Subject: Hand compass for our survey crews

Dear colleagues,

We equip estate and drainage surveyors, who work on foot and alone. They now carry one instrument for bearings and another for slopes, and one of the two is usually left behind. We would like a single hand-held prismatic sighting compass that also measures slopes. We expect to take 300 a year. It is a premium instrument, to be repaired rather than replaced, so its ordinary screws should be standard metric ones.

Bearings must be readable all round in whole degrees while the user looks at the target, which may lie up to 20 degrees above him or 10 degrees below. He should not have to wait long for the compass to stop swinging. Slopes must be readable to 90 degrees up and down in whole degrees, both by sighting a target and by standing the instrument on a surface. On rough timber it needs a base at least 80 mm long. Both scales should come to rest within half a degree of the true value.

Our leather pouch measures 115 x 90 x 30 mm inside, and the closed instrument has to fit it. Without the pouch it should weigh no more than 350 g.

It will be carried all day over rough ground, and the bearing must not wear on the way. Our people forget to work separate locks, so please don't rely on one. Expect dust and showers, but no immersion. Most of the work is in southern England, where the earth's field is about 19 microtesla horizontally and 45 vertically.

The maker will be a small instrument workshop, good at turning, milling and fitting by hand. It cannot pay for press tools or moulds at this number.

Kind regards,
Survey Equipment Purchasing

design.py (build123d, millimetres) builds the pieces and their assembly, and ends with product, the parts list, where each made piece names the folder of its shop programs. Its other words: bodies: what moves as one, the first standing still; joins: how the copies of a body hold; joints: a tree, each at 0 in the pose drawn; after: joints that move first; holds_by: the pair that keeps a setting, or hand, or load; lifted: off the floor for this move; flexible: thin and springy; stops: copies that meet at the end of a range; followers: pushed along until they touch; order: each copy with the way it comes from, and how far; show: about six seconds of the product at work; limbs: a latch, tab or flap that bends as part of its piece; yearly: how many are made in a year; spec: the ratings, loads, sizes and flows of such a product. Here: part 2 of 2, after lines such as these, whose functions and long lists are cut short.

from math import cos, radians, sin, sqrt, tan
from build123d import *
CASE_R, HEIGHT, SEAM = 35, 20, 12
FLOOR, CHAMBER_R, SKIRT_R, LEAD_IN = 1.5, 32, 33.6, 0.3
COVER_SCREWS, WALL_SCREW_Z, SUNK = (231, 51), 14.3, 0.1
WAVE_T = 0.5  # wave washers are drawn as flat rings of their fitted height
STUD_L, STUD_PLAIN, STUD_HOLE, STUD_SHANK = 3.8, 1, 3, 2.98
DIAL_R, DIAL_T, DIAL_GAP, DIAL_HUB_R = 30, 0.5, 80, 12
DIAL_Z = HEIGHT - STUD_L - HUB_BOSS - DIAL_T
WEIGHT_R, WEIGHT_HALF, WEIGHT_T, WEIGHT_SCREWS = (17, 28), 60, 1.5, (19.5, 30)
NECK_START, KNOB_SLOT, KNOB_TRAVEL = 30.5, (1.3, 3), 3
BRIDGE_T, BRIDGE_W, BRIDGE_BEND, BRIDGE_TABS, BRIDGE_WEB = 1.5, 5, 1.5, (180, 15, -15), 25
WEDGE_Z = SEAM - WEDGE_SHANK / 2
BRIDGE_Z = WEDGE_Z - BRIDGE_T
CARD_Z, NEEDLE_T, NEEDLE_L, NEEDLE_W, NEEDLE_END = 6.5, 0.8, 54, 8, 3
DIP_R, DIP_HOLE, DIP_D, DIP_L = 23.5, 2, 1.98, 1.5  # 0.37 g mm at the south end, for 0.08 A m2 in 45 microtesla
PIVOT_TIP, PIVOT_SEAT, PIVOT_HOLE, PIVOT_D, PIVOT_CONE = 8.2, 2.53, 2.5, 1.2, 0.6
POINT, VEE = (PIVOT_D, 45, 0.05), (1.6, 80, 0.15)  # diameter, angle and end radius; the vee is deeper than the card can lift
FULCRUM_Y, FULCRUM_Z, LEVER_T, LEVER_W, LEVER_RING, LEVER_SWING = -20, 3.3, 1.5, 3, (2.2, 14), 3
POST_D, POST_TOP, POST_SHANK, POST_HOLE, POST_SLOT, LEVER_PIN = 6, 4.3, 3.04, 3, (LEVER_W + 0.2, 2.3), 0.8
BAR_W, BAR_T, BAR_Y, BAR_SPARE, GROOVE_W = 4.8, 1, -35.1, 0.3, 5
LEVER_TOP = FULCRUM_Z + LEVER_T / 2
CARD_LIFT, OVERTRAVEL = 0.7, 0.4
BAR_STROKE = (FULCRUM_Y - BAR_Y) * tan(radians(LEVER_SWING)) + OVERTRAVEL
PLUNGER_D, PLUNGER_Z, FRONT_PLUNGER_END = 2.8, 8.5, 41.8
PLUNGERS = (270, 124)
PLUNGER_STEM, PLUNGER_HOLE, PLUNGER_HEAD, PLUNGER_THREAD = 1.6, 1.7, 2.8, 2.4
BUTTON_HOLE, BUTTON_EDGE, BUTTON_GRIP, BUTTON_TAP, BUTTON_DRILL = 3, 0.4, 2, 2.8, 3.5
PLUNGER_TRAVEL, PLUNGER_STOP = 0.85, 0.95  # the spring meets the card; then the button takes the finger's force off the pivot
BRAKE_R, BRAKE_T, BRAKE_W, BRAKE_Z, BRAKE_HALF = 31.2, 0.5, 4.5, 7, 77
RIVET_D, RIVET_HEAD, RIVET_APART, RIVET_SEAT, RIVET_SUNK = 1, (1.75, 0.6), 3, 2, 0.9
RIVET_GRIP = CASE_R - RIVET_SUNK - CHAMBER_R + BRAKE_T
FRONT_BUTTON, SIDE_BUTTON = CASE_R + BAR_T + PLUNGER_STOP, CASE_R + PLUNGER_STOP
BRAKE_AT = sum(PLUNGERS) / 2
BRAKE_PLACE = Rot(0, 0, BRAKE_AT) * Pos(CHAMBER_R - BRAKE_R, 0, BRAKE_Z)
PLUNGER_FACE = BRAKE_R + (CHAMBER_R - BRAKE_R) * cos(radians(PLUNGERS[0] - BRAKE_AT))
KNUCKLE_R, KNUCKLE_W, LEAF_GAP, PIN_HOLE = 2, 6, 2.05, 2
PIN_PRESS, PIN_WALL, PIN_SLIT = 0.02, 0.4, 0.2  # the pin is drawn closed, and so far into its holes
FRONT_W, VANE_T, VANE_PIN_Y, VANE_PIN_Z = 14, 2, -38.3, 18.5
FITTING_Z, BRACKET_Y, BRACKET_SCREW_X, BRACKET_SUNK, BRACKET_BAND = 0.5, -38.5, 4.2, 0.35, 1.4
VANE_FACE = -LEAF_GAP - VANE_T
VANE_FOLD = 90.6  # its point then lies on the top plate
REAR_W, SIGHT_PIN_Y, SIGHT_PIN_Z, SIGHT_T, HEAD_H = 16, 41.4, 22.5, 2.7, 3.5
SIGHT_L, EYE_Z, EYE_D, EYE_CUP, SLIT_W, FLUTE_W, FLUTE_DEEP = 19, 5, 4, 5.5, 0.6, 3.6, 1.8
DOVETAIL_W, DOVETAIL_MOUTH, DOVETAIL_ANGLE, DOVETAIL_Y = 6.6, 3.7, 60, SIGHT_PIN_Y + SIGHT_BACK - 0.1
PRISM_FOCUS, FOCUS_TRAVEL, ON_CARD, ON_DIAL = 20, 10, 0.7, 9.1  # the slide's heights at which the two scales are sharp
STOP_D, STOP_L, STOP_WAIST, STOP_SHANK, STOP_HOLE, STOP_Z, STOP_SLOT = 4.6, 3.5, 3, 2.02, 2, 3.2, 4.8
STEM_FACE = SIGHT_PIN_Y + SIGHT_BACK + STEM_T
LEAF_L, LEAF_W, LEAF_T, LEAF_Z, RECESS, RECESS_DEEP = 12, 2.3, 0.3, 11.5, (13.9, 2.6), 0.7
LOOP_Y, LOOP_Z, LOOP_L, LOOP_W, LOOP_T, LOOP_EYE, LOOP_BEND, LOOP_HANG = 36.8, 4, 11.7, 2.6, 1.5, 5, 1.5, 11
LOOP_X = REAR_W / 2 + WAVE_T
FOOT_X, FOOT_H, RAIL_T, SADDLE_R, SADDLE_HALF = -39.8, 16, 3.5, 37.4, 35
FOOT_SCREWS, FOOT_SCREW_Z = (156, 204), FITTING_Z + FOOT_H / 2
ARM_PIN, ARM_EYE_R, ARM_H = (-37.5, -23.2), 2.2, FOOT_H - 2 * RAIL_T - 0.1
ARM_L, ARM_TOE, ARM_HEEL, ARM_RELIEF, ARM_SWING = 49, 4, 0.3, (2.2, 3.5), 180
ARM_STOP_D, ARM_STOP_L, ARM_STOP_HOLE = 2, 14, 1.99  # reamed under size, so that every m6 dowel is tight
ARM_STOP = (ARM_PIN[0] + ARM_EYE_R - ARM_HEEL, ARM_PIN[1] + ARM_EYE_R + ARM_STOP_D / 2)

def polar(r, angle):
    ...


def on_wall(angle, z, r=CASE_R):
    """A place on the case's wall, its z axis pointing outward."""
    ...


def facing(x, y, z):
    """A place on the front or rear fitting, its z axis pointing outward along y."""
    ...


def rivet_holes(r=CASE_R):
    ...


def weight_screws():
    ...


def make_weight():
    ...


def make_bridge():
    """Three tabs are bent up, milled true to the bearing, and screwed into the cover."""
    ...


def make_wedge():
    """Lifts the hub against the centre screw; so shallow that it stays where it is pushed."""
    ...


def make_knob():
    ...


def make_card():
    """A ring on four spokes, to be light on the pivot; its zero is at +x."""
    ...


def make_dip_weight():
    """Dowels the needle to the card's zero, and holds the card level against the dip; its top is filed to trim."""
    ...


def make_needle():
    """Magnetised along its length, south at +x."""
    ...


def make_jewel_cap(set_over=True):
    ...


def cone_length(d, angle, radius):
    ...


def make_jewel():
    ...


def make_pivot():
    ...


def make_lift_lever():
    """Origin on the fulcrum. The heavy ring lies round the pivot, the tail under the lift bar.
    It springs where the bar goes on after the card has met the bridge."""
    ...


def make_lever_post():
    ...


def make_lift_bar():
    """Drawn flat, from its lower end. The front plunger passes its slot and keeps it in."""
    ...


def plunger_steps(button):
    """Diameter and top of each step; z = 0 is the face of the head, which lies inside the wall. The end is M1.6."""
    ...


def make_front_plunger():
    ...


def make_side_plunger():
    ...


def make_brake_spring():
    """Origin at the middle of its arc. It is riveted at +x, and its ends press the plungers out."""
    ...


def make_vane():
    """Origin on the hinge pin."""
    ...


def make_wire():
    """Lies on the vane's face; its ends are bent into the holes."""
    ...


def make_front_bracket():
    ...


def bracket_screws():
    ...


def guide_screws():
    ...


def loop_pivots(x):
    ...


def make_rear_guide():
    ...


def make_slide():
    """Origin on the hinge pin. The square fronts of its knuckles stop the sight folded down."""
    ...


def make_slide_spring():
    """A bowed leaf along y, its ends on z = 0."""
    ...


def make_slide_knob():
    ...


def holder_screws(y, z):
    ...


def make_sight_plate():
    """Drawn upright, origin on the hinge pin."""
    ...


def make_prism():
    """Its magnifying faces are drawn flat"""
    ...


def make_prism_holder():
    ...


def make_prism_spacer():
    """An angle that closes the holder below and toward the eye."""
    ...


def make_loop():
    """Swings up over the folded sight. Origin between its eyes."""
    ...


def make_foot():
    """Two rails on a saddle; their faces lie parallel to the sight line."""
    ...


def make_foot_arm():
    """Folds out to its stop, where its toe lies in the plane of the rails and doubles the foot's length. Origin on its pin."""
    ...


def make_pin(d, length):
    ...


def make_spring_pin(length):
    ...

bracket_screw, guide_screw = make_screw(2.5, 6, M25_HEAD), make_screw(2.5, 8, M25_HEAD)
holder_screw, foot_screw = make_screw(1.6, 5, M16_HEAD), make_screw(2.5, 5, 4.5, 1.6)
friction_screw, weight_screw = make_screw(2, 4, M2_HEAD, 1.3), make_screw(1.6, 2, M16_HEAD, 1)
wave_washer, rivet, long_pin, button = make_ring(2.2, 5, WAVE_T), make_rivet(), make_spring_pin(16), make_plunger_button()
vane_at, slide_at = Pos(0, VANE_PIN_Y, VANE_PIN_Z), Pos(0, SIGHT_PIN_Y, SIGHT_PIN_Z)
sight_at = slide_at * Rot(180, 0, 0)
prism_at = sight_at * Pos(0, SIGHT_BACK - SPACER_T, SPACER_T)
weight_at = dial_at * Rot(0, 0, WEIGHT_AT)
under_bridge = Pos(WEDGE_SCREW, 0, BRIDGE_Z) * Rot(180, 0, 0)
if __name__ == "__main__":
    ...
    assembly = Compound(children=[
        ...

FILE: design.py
        weight_at * Pos(0, 0, -WEIGHT_T) * make_weight(),  # Weight-1
        *[weight_at * Pos(x, y, DIAL_T) * weight_screw for x, y in weight_screws()],  # Weight screw
        Pos(0, 0, BRIDGE_Z) * make_bridge(),  # Bridge-1
        Pos(0, 0, WEDGE_Z) * make_wedge(),  # Wedge-1
        on_wall(0, SEAM, NECK_START) * make_knob(),  # Knob-1
        under_bridge * wave_washer,  # Wave washer-1

        under_bridge * Pos(0, 0, WAVE_T) * friction_screw,  # Friction screw-1
        Location() * make_pivot(),  # Pivot-1
        Pos(0, 0, PIVOT_TIP - cone_length(*VEE)) * make_jewel(),  # Jewel-1
        Pos(0, 0, CARD_Z) * make_jewel_cap(),  # Jewel cap-1
        Pos(0, 0, CARD_Z) * Rot(0, 0, 90) * make_card(),  # Card-1
        Pos(0, 0, CARD_Z - NEEDLE_T) * Rot(0, 0, 90) * make_needle(),  # Needle-1
        Pos(0, DIP_R, CARD_Z - NEEDLE_T) * make_dip_weight(),  # Dip weight-1
        Pos(0, FULCRUM_Y) * make_lever_post(),  # Lever post-1
        Pos(0, FULCRUM_Y, FULCRUM_Z) * make_lift_lever(),  # Lift lever-1
        Pos(-POST_D / 2, FULCRUM_Y, FULCRUM_Z) * Rot(0, 90, 0) * make_pin(LEVER_PIN + PIN_PRESS, POST_D),  # Lever pin-1
        facing(0, BAR_Y, LEVER_TOP) * make_lift_bar(),  # Lift bar-1
        on_wall(PLUNGERS[0], PLUNGER_Z, PLUNGER_FACE) * make_front_plunger(),  # Front plunger-1
        on_wall(PLUNGERS[1], PLUNGER_Z, PLUNGER_FACE) * make_side_plunger(),  # Side plunger-1
        *[on_wall(a, PLUNGER_Z, r) * button for a, r in zip(PLUNGERS, (FRONT_BUTTON, SIDE_BUTTON))],  # Plunger button
        BRAKE_PLACE * make_brake_spring(),  # Brake spring-1
        *[p * rivet for p in rivet_holes(CASE_R - RIVET_SUNK)],  # Rivet
        Location() * make_front_bracket(),  # Front bracket-1
        *[p * Rot(0, 0, a) * bracket_screw for p, a in zip(bracket_screws(), (85, 10))],  # Bracket screw
        vane_at * make_vane(),  # Vane-1
        vane_at * Pos(0, VANE_FACE) * make_wire(),  # Wire-1
        vane_at * Pos(-FRONT_W / 2, 0) * Rot(0, 90, 0) * make_spring_pin(FRONT_W),  # Vane pin-1
        Location() * make_rear_guide(),  # Rear guide-1
        *[p * guide_screw for p in guide_screws()],  # Guide screw
        facing(0, DOVETAIL_Y - RECESS_DEEP, LEAF_Z) * make_slide_spring(),  # Slide spring-1
        slide_at * make_slide(),  # Slide-1
        facing(0, STEM_FACE, STOP_Z) * make_slide_knob(),  # Slide knob-1
        slide_at * Pos(-REAR_W / 2, 0) * Rot(0, 90, 0) * long_pin,  # Hinge pin-1
        sight_at * make_sight_plate(),  # Sight plate-1
        prism_at * make_prism_spacer(),  # Prism spacer-1
        prism_at * make_prism(),  # Prism-1
        prism_at * make_prism_holder(),  # Prism holder-1
        *[sight_at * p * holder_screw for p in holder_screws(-LEAF_GAP, EYE_Z)],  # Holder screw
        Pos(0, LOOP_Y, LOOP_Z) * Rot(-LOOP_HANG, 0, 0) * make_loop(),  # Loop-1
        *[p * wave_washer for p in loop_pivots(REAR_W / 2)],  # Loop washer
        *[p * friction_screw for p in loop_pivots(LOOP_X + LOOP_T)],  # Friction screw
        Pos(0, 0, FITTING_Z) * make_foot(),  # Foot-1
        *[on_wall(a, FOOT_SCREW_Z, SADDLE_R) * foot_screw for a in FOOT_SCREWS],  # Foot screw
        Pos(*ARM_PIN, FOOT_SCREW_Z - ARM_H / 2) * make_foot_arm(),  # Foot arm-1
        Pos(*ARM_PIN, FITTING_Z) * long_pin,  # Hinge pin-2
        Pos(*ARM_STOP, FITTING_Z) * make_pin(ARM_STOP_D, ARM_STOP_L),  # Arm stop-1
    ])


def made(name, material, finish, **more):
    return {name: {"folder": name.lower().replace(" ", "_"), "material": material, "finish": finish, **more}}


def thread(d, pitch, start, end, male=True):
    return [{"male": male, "d": d, "pitch": pitch, "from": [0, 0, start], "to": [0, 0, end]}]

def screw(name, kind, d, pitch, length):
    start = -0.45 * d if kind == "countersunk" else 0
    return {name: {"bought": f"slotted {kind} screw M{d}x{length}, brass", "material": "brass", "finish": DULL, "threads": thread(d, pitch, start, -length)}}


def put(way, *copies, travel=30):
    return {"put": list(copies), "from": list(way), "travel": travel}


def outward(angle, length=1):
    return [*polar(length, angle), 0]


def from_inside(angle, copy):
    return {"put": [copy], "path": [outward(angle, -10), [0, 0, 30]]}


def plunger_thread(button):
    d, end = plunger_steps(button)[-1]
    return thread(d, 0.35, end - PLUNGER_THREAD, end)


def brake_limb(name, side):
    """One arm of the brake spring, beyond its rivet."""
    root = polar(BRAKE_R, side * 2 * RIVET_APART)
    return {"name": name, "of": "Brake spring-1", "box": [[0, min(root[1], side * CASE_R), -BRAKE_W], [CASE_R, max(root[1], side * CASE_R), BRAKE_W]],
            "at": [*(BRAKE_PLACE * Pos(*root)).position], "axis": [0, 0, side], "range": [0, 2.3]}


BAR_BRASS, SHEET_BRASS, BRONZE, ALUMINIUM = "brass C360", "brass C260", "phosphor bronze", "aluminium 5052-H32"
BLACK, DULL, AGED = "#4b463a brass", "#6f6244 brass", "#8d7a48 brass"
X, Y, Z, NX, NY, NZ = (1, 0, 0), (0, 1, 0), (0, 0, 1), (-1, 0, 0), (0, -1, 0), (0, 0, -1)

product = {
    "name": "Prismatic compass with clinometer",
    "yearly": 300,
    "pieces": {
        **made("Case", BAR_BRASS, AGED, inside=BLACK), **made("Cover", BAR_BRASS, AGED, inside=BLACK),
        **made("Top plate", SHEET_BRASS, BLACK),
        **made("Pad", "cork", "cork"), **made("Glass washer", "foam", "black foam"), **made("Seal ring", "foam", "black foam"),
        **made("Centre screw", BAR_BRASS, "nickel", threads=thread(3, 0.5, -STUD_PLAIN, -STUD_L)),
        **made("Hub", SHEET_BRASS, "brass", set=True), **made("Slope dial", ALUMINIUM, "white"),
        **made("Weight", SHEET_BRASS, "brass"), **made("Bridge", SHEET_BRASS, "brass"), **made("Wedge", SHEET_BRASS, "brass"),
        **made("Knob", BAR_BRASS, AGED), **made("Pivot", "tool steel O1", "steel"),
        **made("Jewel cap", SHEET_BRASS, "brass", set=True), **made("Card", ALUMINIUM, "green"), **made("Dip weight", BAR_BRASS, "brass"),
        **made("Needle", "spring steel", "black paint"), **made("Lever post", BAR_BRASS, "brass"),
        **made("Lift lever", BRONZE, "bronze"), **made("Lift bar", SHEET_BRASS, "brass"),
        **made("Front plunger", BAR_BRASS, DULL, threads=plunger_thread(FRONT_BUTTON)), **made("Side plunger", BAR_BRASS, DULL, threads=plunger_thread(SIDE_BUTTON)),
        **made("Plunger button", BAR_BRASS, DULL, threads=thread(PLUNGER_STEM, 0.35, 0, BUTTON_TAP, male=False)),
        **made("Brake spring", BRONZE, BLACK, flexible=True), **made("Slide spring", BRONZE, "bronze", flexible=True),
        **made("Front bracket", BAR_BRASS, BLACK), **made("Vane", BAR_BRASS, BLACK), **made("Wire", "nickel silver", "nickel silver"),
        **made("Rear guide", BAR_BRASS, BLACK), **made("Slide", BAR_BRASS, BLACK), **made("Slide knob", BAR_BRASS, AGED),
        **made("Sight plate", BAR_BRASS, BLACK), **made("Prism spacer", SHEET_BRASS, BLACK), **made("Prism holder", BAR_BRASS, BLACK),
        **made("Loop", SHEET_BRASS, AGED), **made("Foot", BAR_BRASS, BLACK), **made("Foot arm", BAR_BRASS, BLACK),
        "Glass": {"bought": "instrument glass 66.2 x 1.5, drilled, with etched index", "material": "glass", "finish": "clear", "grams": 13},
        "Prism": {"bought": f"magnifying right-angle prism 11 x 8, focal length {PRISM_FOCUS}, silvered", "material": "glass", "finish": "clear", "grams": 1},
        "Jewel": {"bought": "sapphire vee jewel 2 x 1.4, 80 degrees, R 0.15", "material": "glass", "finish": "clear", "grams": 0.02},
        **screw("Cover screw", "countersunk", 2, 0.4, 4), **screw("Bridge screw", "countersunk", 1.6, 0.35, 3),
        **screw("Bracket screw", "countersunk", 2.5, 0.45, 6), **screw("Guide screw", "countersunk", 2.5, 0.45, 8),
        **screw("Holder screw", "countersunk", 1.6, 0.35, 5), **screw("Foot screw", "cheese head", 2.5, 0.45, 5),

        **screw("Friction screw", "cheese head", 2, 0.4, 4), **screw("Weight screw", "cheese head", 1.6, 0.35, 2),
        "Wave washer": {"bought": "light wave washer 2.2 x 5, 0.1 bronze foil, 8 N", "material": BRONZE, "finish": "bronze"},
        "Loop washer": {"bought": "wave washer 2.2 x 5, 0.2 bronze, 30 N", "material": BRONZE, "finish": "bronze"},
        "Centre nut": {"bought": "ISO4032 M3", "material": "brass", "finish": "brass"},
        "Axle": {"bought": "pivot pin 0.58x8, hardened and polished", "material": "stainless steel 420", "finish": "steel"},
        "Arm stop": {"bought": "ISO2338 2x14", "material": "brass", "finish": BLACK},
        "Rivet": {"bought": f"RIVET {RIVET_D}x{RIVET_GRIP:.1f}", "material": "brass", "finish": "brass"},
        "Lever pin": {"bought": "coiled spring pin 0.8x6, ISO 8750, stainless 316", "material": "stainless steel 316", "flexible": True},
        "Vane pin": {"bought": "slotted spring pin 2x14, phosphor bronze", "material": BRONZE, "finish": DULL, "flexible": True},
        "Hinge pin": {"bought": "slotted spring pin 2x16, phosphor bronze", "material": BRONZE, "finish": DULL, "flexible": True},
    },
    "bodies": {
        "case": ["Case-1"], "vane": ["Vane-1", "Wire-1"], "bar": ["Lift bar-1"], "lever": ["Lift lever-1"],
        "card": ["Jewel cap-1", "Jewel-1", "Card-1", "Needle-1", "Dip weight-1"],
        "dial": ["Hub-1", "Axle-1", "Slope dial-1", "Weight-1", "Weight screw-1", "Weight screw-2"],
        "knob": ["Wedge-1", "Knob-1", "Friction screw-1", "Wave washer-1"],
        "front plunger": ["Front plunger-1", "Plunger button-1"], "side plunger": ["Side plunger-1", "Plunger button-2"],
        "slide": ["Slide-1", "Slide knob-1", "Hinge pin-1"],
        "sight": ["Sight plate-1", "Prism spacer-1", "Prism-1", "Prism holder-1", "Holder screw-1", "Holder screw-2"],
        "loop": ["Loop-1"], "arm": ["Foot arm-1"],
    },
    "joins": [
        ["Pad-1", "Cover-1", "glue"], ["Pad-1", "Top plate-1", "glue"], ["Glass-1", "Pad-1", "glue"], ["Glass washer-1", "Glass-1", "glue"],  # shellac, on the outer 4 mm only
        ["Seal ring-1", "Top plate-1", "glue"], ["Seal ring-1", "Glass-1", "glue"],  # shellac
        ["Dip weight-1", "Needle-1", "glue"], ["Prism-1", "Prism holder-1", "glue"], ["Jewel-1", "Jewel cap-1", "glue"],  # shellac
        ["Jewel cap-1", "Card-1", "stake"], ["Needle-1", "Card-1", "glue"], ["Hub-1", "Slope dial-1", "stake"],
        ["Wire-1", "Vane-1", "solder"], ["Wedge-1", "Knob-1", "solder"], ["Top plate-1", "Cover-1", "solder"],  # soft solder
        ["Axle-1", "Hub-1", "glue"],  # retaining compound
        ["Centre nut-1", "Centre screw-1", "glue"], ["Plunger button-1", "Front plunger-1", "glue"], ["Plunger button-2", "Side plunger-1", "glue"],  # thread lock
        ["Friction screw-1", "Wedge-1", "glue"], ["Friction screw-2", "Rear guide-1", "glue"], ["Friction screw-3", "Rear guide-1", "glue"],  # thread lock, once the friction is set
        ["Pivot-1", "Case-1", "press"], ["Lever post-1", "Case-1", "press"], ["Slide knob-1", "Slide-1", "press"], ["Arm stop-1", "Foot-1", "press"],
        ["Vane pin-1", "Front bracket-1", "press"], ["Hinge pin-1", "Slide-1", "press"], ["Hinge pin-2", "Foot-1", "press"], ["Lever pin-1", "Lever post-1", "press"],
    ],
    "joints": [
        {"name": "vane", "type": "hinge", "on": "case", "moves": "vane", "at": [0, VANE_PIN_Y, VANE_PIN_Z], "axis": NX, "range": [0, VANE_FOLD], "holds_by": ["Vane pin-1", "Vane-1"]},
        {"name": "bar", "type": "slide", "on": "case", "moves": "bar", "at": [0, BAR_Y - BAR_T / 2, PLUNGER_Z], "axis": NZ, "range": [0, BAR_STROKE]},
        {"name": "lever", "type": "hinge", "on": "case", "moves": "lever", "at": [0, FULCRUM_Y, FULCRUM_Z], "axis": X, "range": [0, LEVER_SWING]},
        {"name": "card", "type": "turn-slide", "on": "case", "moves": "card", "at": [0, 0, PIVOT_TIP], "axis": Z, "range": {"slide": [0, CARD_LIFT]}},
        {"name": "knob", "type": "slide", "on": "case", "moves": "knob", "at": [CASE_R, 0, SEAM], "axis": X, "range": [0, KNOB_TRAVEL], "holds_by": ["Wave washer-1", "Bridge-1"]},
        {"name": "dial", "type": "hinge", "on": "case", "moves": "dial", "at": [0, 0, DIAL_Z], "axis": Z, "after": {"knob": KNOB_TRAVEL}},
        *[{"name": name, "type": "slide", "on": "case", "moves": name, "at": [*polar(CASE_R, a), PLUNGER_Z], "axis": outward(a, -1), "range": [0, PLUNGER_TRAVEL]}
          for name, a in zip(("front plunger", "side plunger"), PLUNGERS)],
        {"name": "focus", "type": "slide", "on": "case", "moves": "slide", "at": [0, STEM_FACE, LEAF_Z], "axis": Z, "range": [0, FOCUS_TRAVEL], "holds_by": ["Slide spring-1", "Slide-1"]},
        {"name": "sight", "type": "hinge", "on": "slide", "moves": "sight", "at": [0, SIGHT_PIN_Y, SIGHT_PIN_Z], "axis": X, "range": [0, 180], "holds_by": ["Hinge pin-1", "Sight plate-1"]},
        {"name": "loop", "type": "hinge", "on": "case", "moves": "loop", "at": [0, LOOP_Y, LOOP_Z], "axis": X, "range": [-105, 34], "lifted": True, "holds_by": ["Loop washer-1", "Loop-1"]},
        {"name": "arm", "type": "hinge", "on": "case", "moves": "arm", "at": [*ARM_PIN, FOOT_SCREW_Z], "axis": Z, "range": [0, ARM_SWING], "holds_by": ["Hinge pin-2", "Foot arm-1"]},
    ],
    "limbs": [
        brake_limb("front brake", 1), brake_limb("side brake", -1),
        {"name": "lever tail", "of": "Lift lever-1", "box": [[-LEVER_W, FULCRUM_Y, -LEVER_T], [LEVER_W, -POST_D / 2, LEVER_T]],
         "at": [0, FULCRUM_Y - POST_D / 2, FULCRUM_Z], "axis": X, "range": [0, 2]},  # both arms spring, 27 N/mm at the bar; here the tail takes all of it
    ],
    "followers": [
        {"joint": "bar", "between": ["Lift bar-1", "Vane-1"], "toward": -1},  # it is lifted by the lever's heavy ring, not by its own weight
        {"joint": "lever", "between": ["lever tail", "Lift bar-1"], "toward": -1},
        {"joint": "lever tail", "between": ["lever tail", "Lift bar-1"], "toward": -1},
        {"joint": "card.slide", "between": ["Jewel cap-1", "Lift lever-1"], "toward": -1},
        {"joint": "front brake", "between": ["front brake", "Front plunger-1"], "toward": -1},
        {"joint": "side brake", "between": ["side brake", "Side plunger-1"], "toward": -1},
    ],
    "stops": [
        {"joint": "vane", "at": 0, "between": ["Vane-1", "Front bracket-1"]}, {"joint": "vane", "at": VANE_FOLD, "between": ["Vane-1", "Top plate-1"]},
        {"joint": "knob", "at": 0, "between": ["Wedge-1", "Hub-1"]}, {"joint": "knob", "at": KNOB_TRAVEL, "between": ["Friction screw-1", "Bridge-1"]},
        {"joint": "front plunger", "at": 0, "between": ["Front plunger-1", "Case-1"]}, {"joint": "side plunger", "at": 0, "between": ["Side plunger-1", "Case-1"]},
        {"joint": "front plunger", "at": PLUNGER_TRAVEL, "between": ["front brake", "Card-1"]}, {"joint": "side plunger", "at": PLUNGER_TRAVEL, "between": ["side brake", "Card-1"]},
        {"joint": "focus", "at": 0, "between": ["Slide-1", "Rear guide-1"]}, {"joint": "focus", "at": FOCUS_TRAVEL, "between": ["Slide knob-1", "Rear guide-1"]},
        {"joint": "sight", "at": 0, "between": ["Sight plate-1", "Slide-1"]}, {"joint": "sight", "at": 180, "between": ["Sight plate-1", "Slide-1"]},
        {"joint": "arm", "at": 0, "between": ["Foot arm-1", "Foot-1"]}, {"joint": "arm", "at": ARM_SWING, "between": ["Foot arm-1", "Arm stop-1"]},
    ],
    "order": [
        {"put": ["Case-1"]}, from_inside(PLUNGERS[0], "Front plunger-1"), from_inside(PLUNGERS[1], "Side plunger-1"), from_inside(BRAKE_AT, "Brake spring-1"),
        from_inside(BRAKE_AT - RIVET_APART, "Rivet-1"), from_inside(BRAKE_AT + RIVET_APART, "Rivet-2"),  # peened from outside, over a horn
        {"group": "lever", "steps": [{"put": ["Lever post-1"]}, put(Z, "Lift lever-1"), put(X, "Lever pin-1")]},
        {"put": ["@lever"], "path": [[0, 0, FLOOR + 0.05], [0, 6, 0], [0, 0, 30]]}, put(NZ, "Pivot-1"),
        {"group": "card", "steps": [{"put": ["Needle-1"]}, put(Z, "Card-1"), put(Z, "Dip weight-1"), put(NZ, "Jewel cap-1"), put(NZ, "Jewel-1")]}, put(Z, "@card"),
        put(NY, "Lift bar-1"), *[put(outward(a), f"Plunger button-{n}") for n, a in enumerate(PLUNGERS, 1)],
        {"group": "dial", "steps": [{"put": ["Slope dial-1"]}, put(NZ, "Hub-1"), put(Z, "Axle-1"), put(NZ, "Weight-1"), put(Z, "Weight screw-1", "Weight screw-2")]},
        {"group": "wedge", "steps": [{"put": ["Wedge-1"]}, put(X, "Knob-1")]},
        {"group": "bridge", "steps": [{"put": ["Bridge-1"]}, put(Z, "@wedge"), put(NZ, "Wave washer-1"), put(NZ, "Friction screw-1")]},
        {"group": "cover", "steps": [
            {"put": ["Cover-1"]}, put(Z, "Top plate-1"), put(Z, "Centre screw-1"), put(NZ, "Centre nut-1"), put(NZ, "Pad-1"), put(NZ, "Seal ring-1"), put(NZ, "Glass-1"),
            put(NZ, "Glass washer-1"), put(NZ, "@dial"), put(NZ, "@bridge"), *[put(outward(a), f"Bridge screw-{n}") for n, a in enumerate(BRIDGE_TABS, 1)]]},
        put(Z, "@cover"), *[put(outward(a), f"Cover screw-{n}") for n, a in enumerate(COVER_SCREWS, 1)],
        {"group": "vane", "steps": [{"put": ["Vane-1"]}, put(NY, "Wire-1"), put(NZ, "Front bracket-1"), put(X, "Vane pin-1")]},
        put(NY, "@vane"), put(NY, "Bracket screw-1", "Bracket screw-2"),
        put(Y, "Rear guide-1"), put(Y, "Guide screw-1", "Guide screw-2"), put(Y, "Slide spring-1"), put(Z, "Slide-1"), put(Y, "Slide knob-1"),
        put(Y, "Loop-1"), put(Z, "Loop washer-1", "Loop washer-2"), put(NX, "Friction screw-2"), put(X, "Friction screw-3"),
        {"group": "sight", "steps": [{"put": ["Prism holder-1"]}, put(NY, "Prism-1"), put(Z, "Prism spacer-1"), put(NY, "Sight plate-1"), put(NY, "Holder screw-1", "Holder screw-2")]},
        put(Z, "@sight"), put(X, "Hinge pin-1"),
        {"group": "foot", "steps": [{"put": ["Foot-1"]}, put(NZ, "Arm stop-1")]},
        put(NX, "@foot"), *[put(outward(a), f"Foot screw-{n}") for n, a in enumerate(FOOT_SCREWS, 1)], put(NX, "Foot arm-1"), put(Z, "Hinge pin-2"),
    ],
    "spec": {"size": [80, 100, None], "grams": 280},
    "show": [
        {"move": {"sight": 180}, "seconds": 1.2}, {"move": {"focus": ON_DIAL, "knob": KNOB_TRAVEL}, "seconds": 0.7},
        {"move": {"dial": -90}, "seconds": 1}, {"move": {"focus": ON_CARD, "knob": 0}, "seconds": 0.6},
        {"move": {"card.turn": 70}, "seconds": 1}, {"move": {"front plunger": PLUNGER_TRAVEL}, "seconds": 0.3}, {"move": {"front plunger": 0}, "seconds": 0.3},
        {"move": {"focus": 0, "sight": 0, "vane": VANE_FOLD}, "seconds": 1.4},
    ],
}
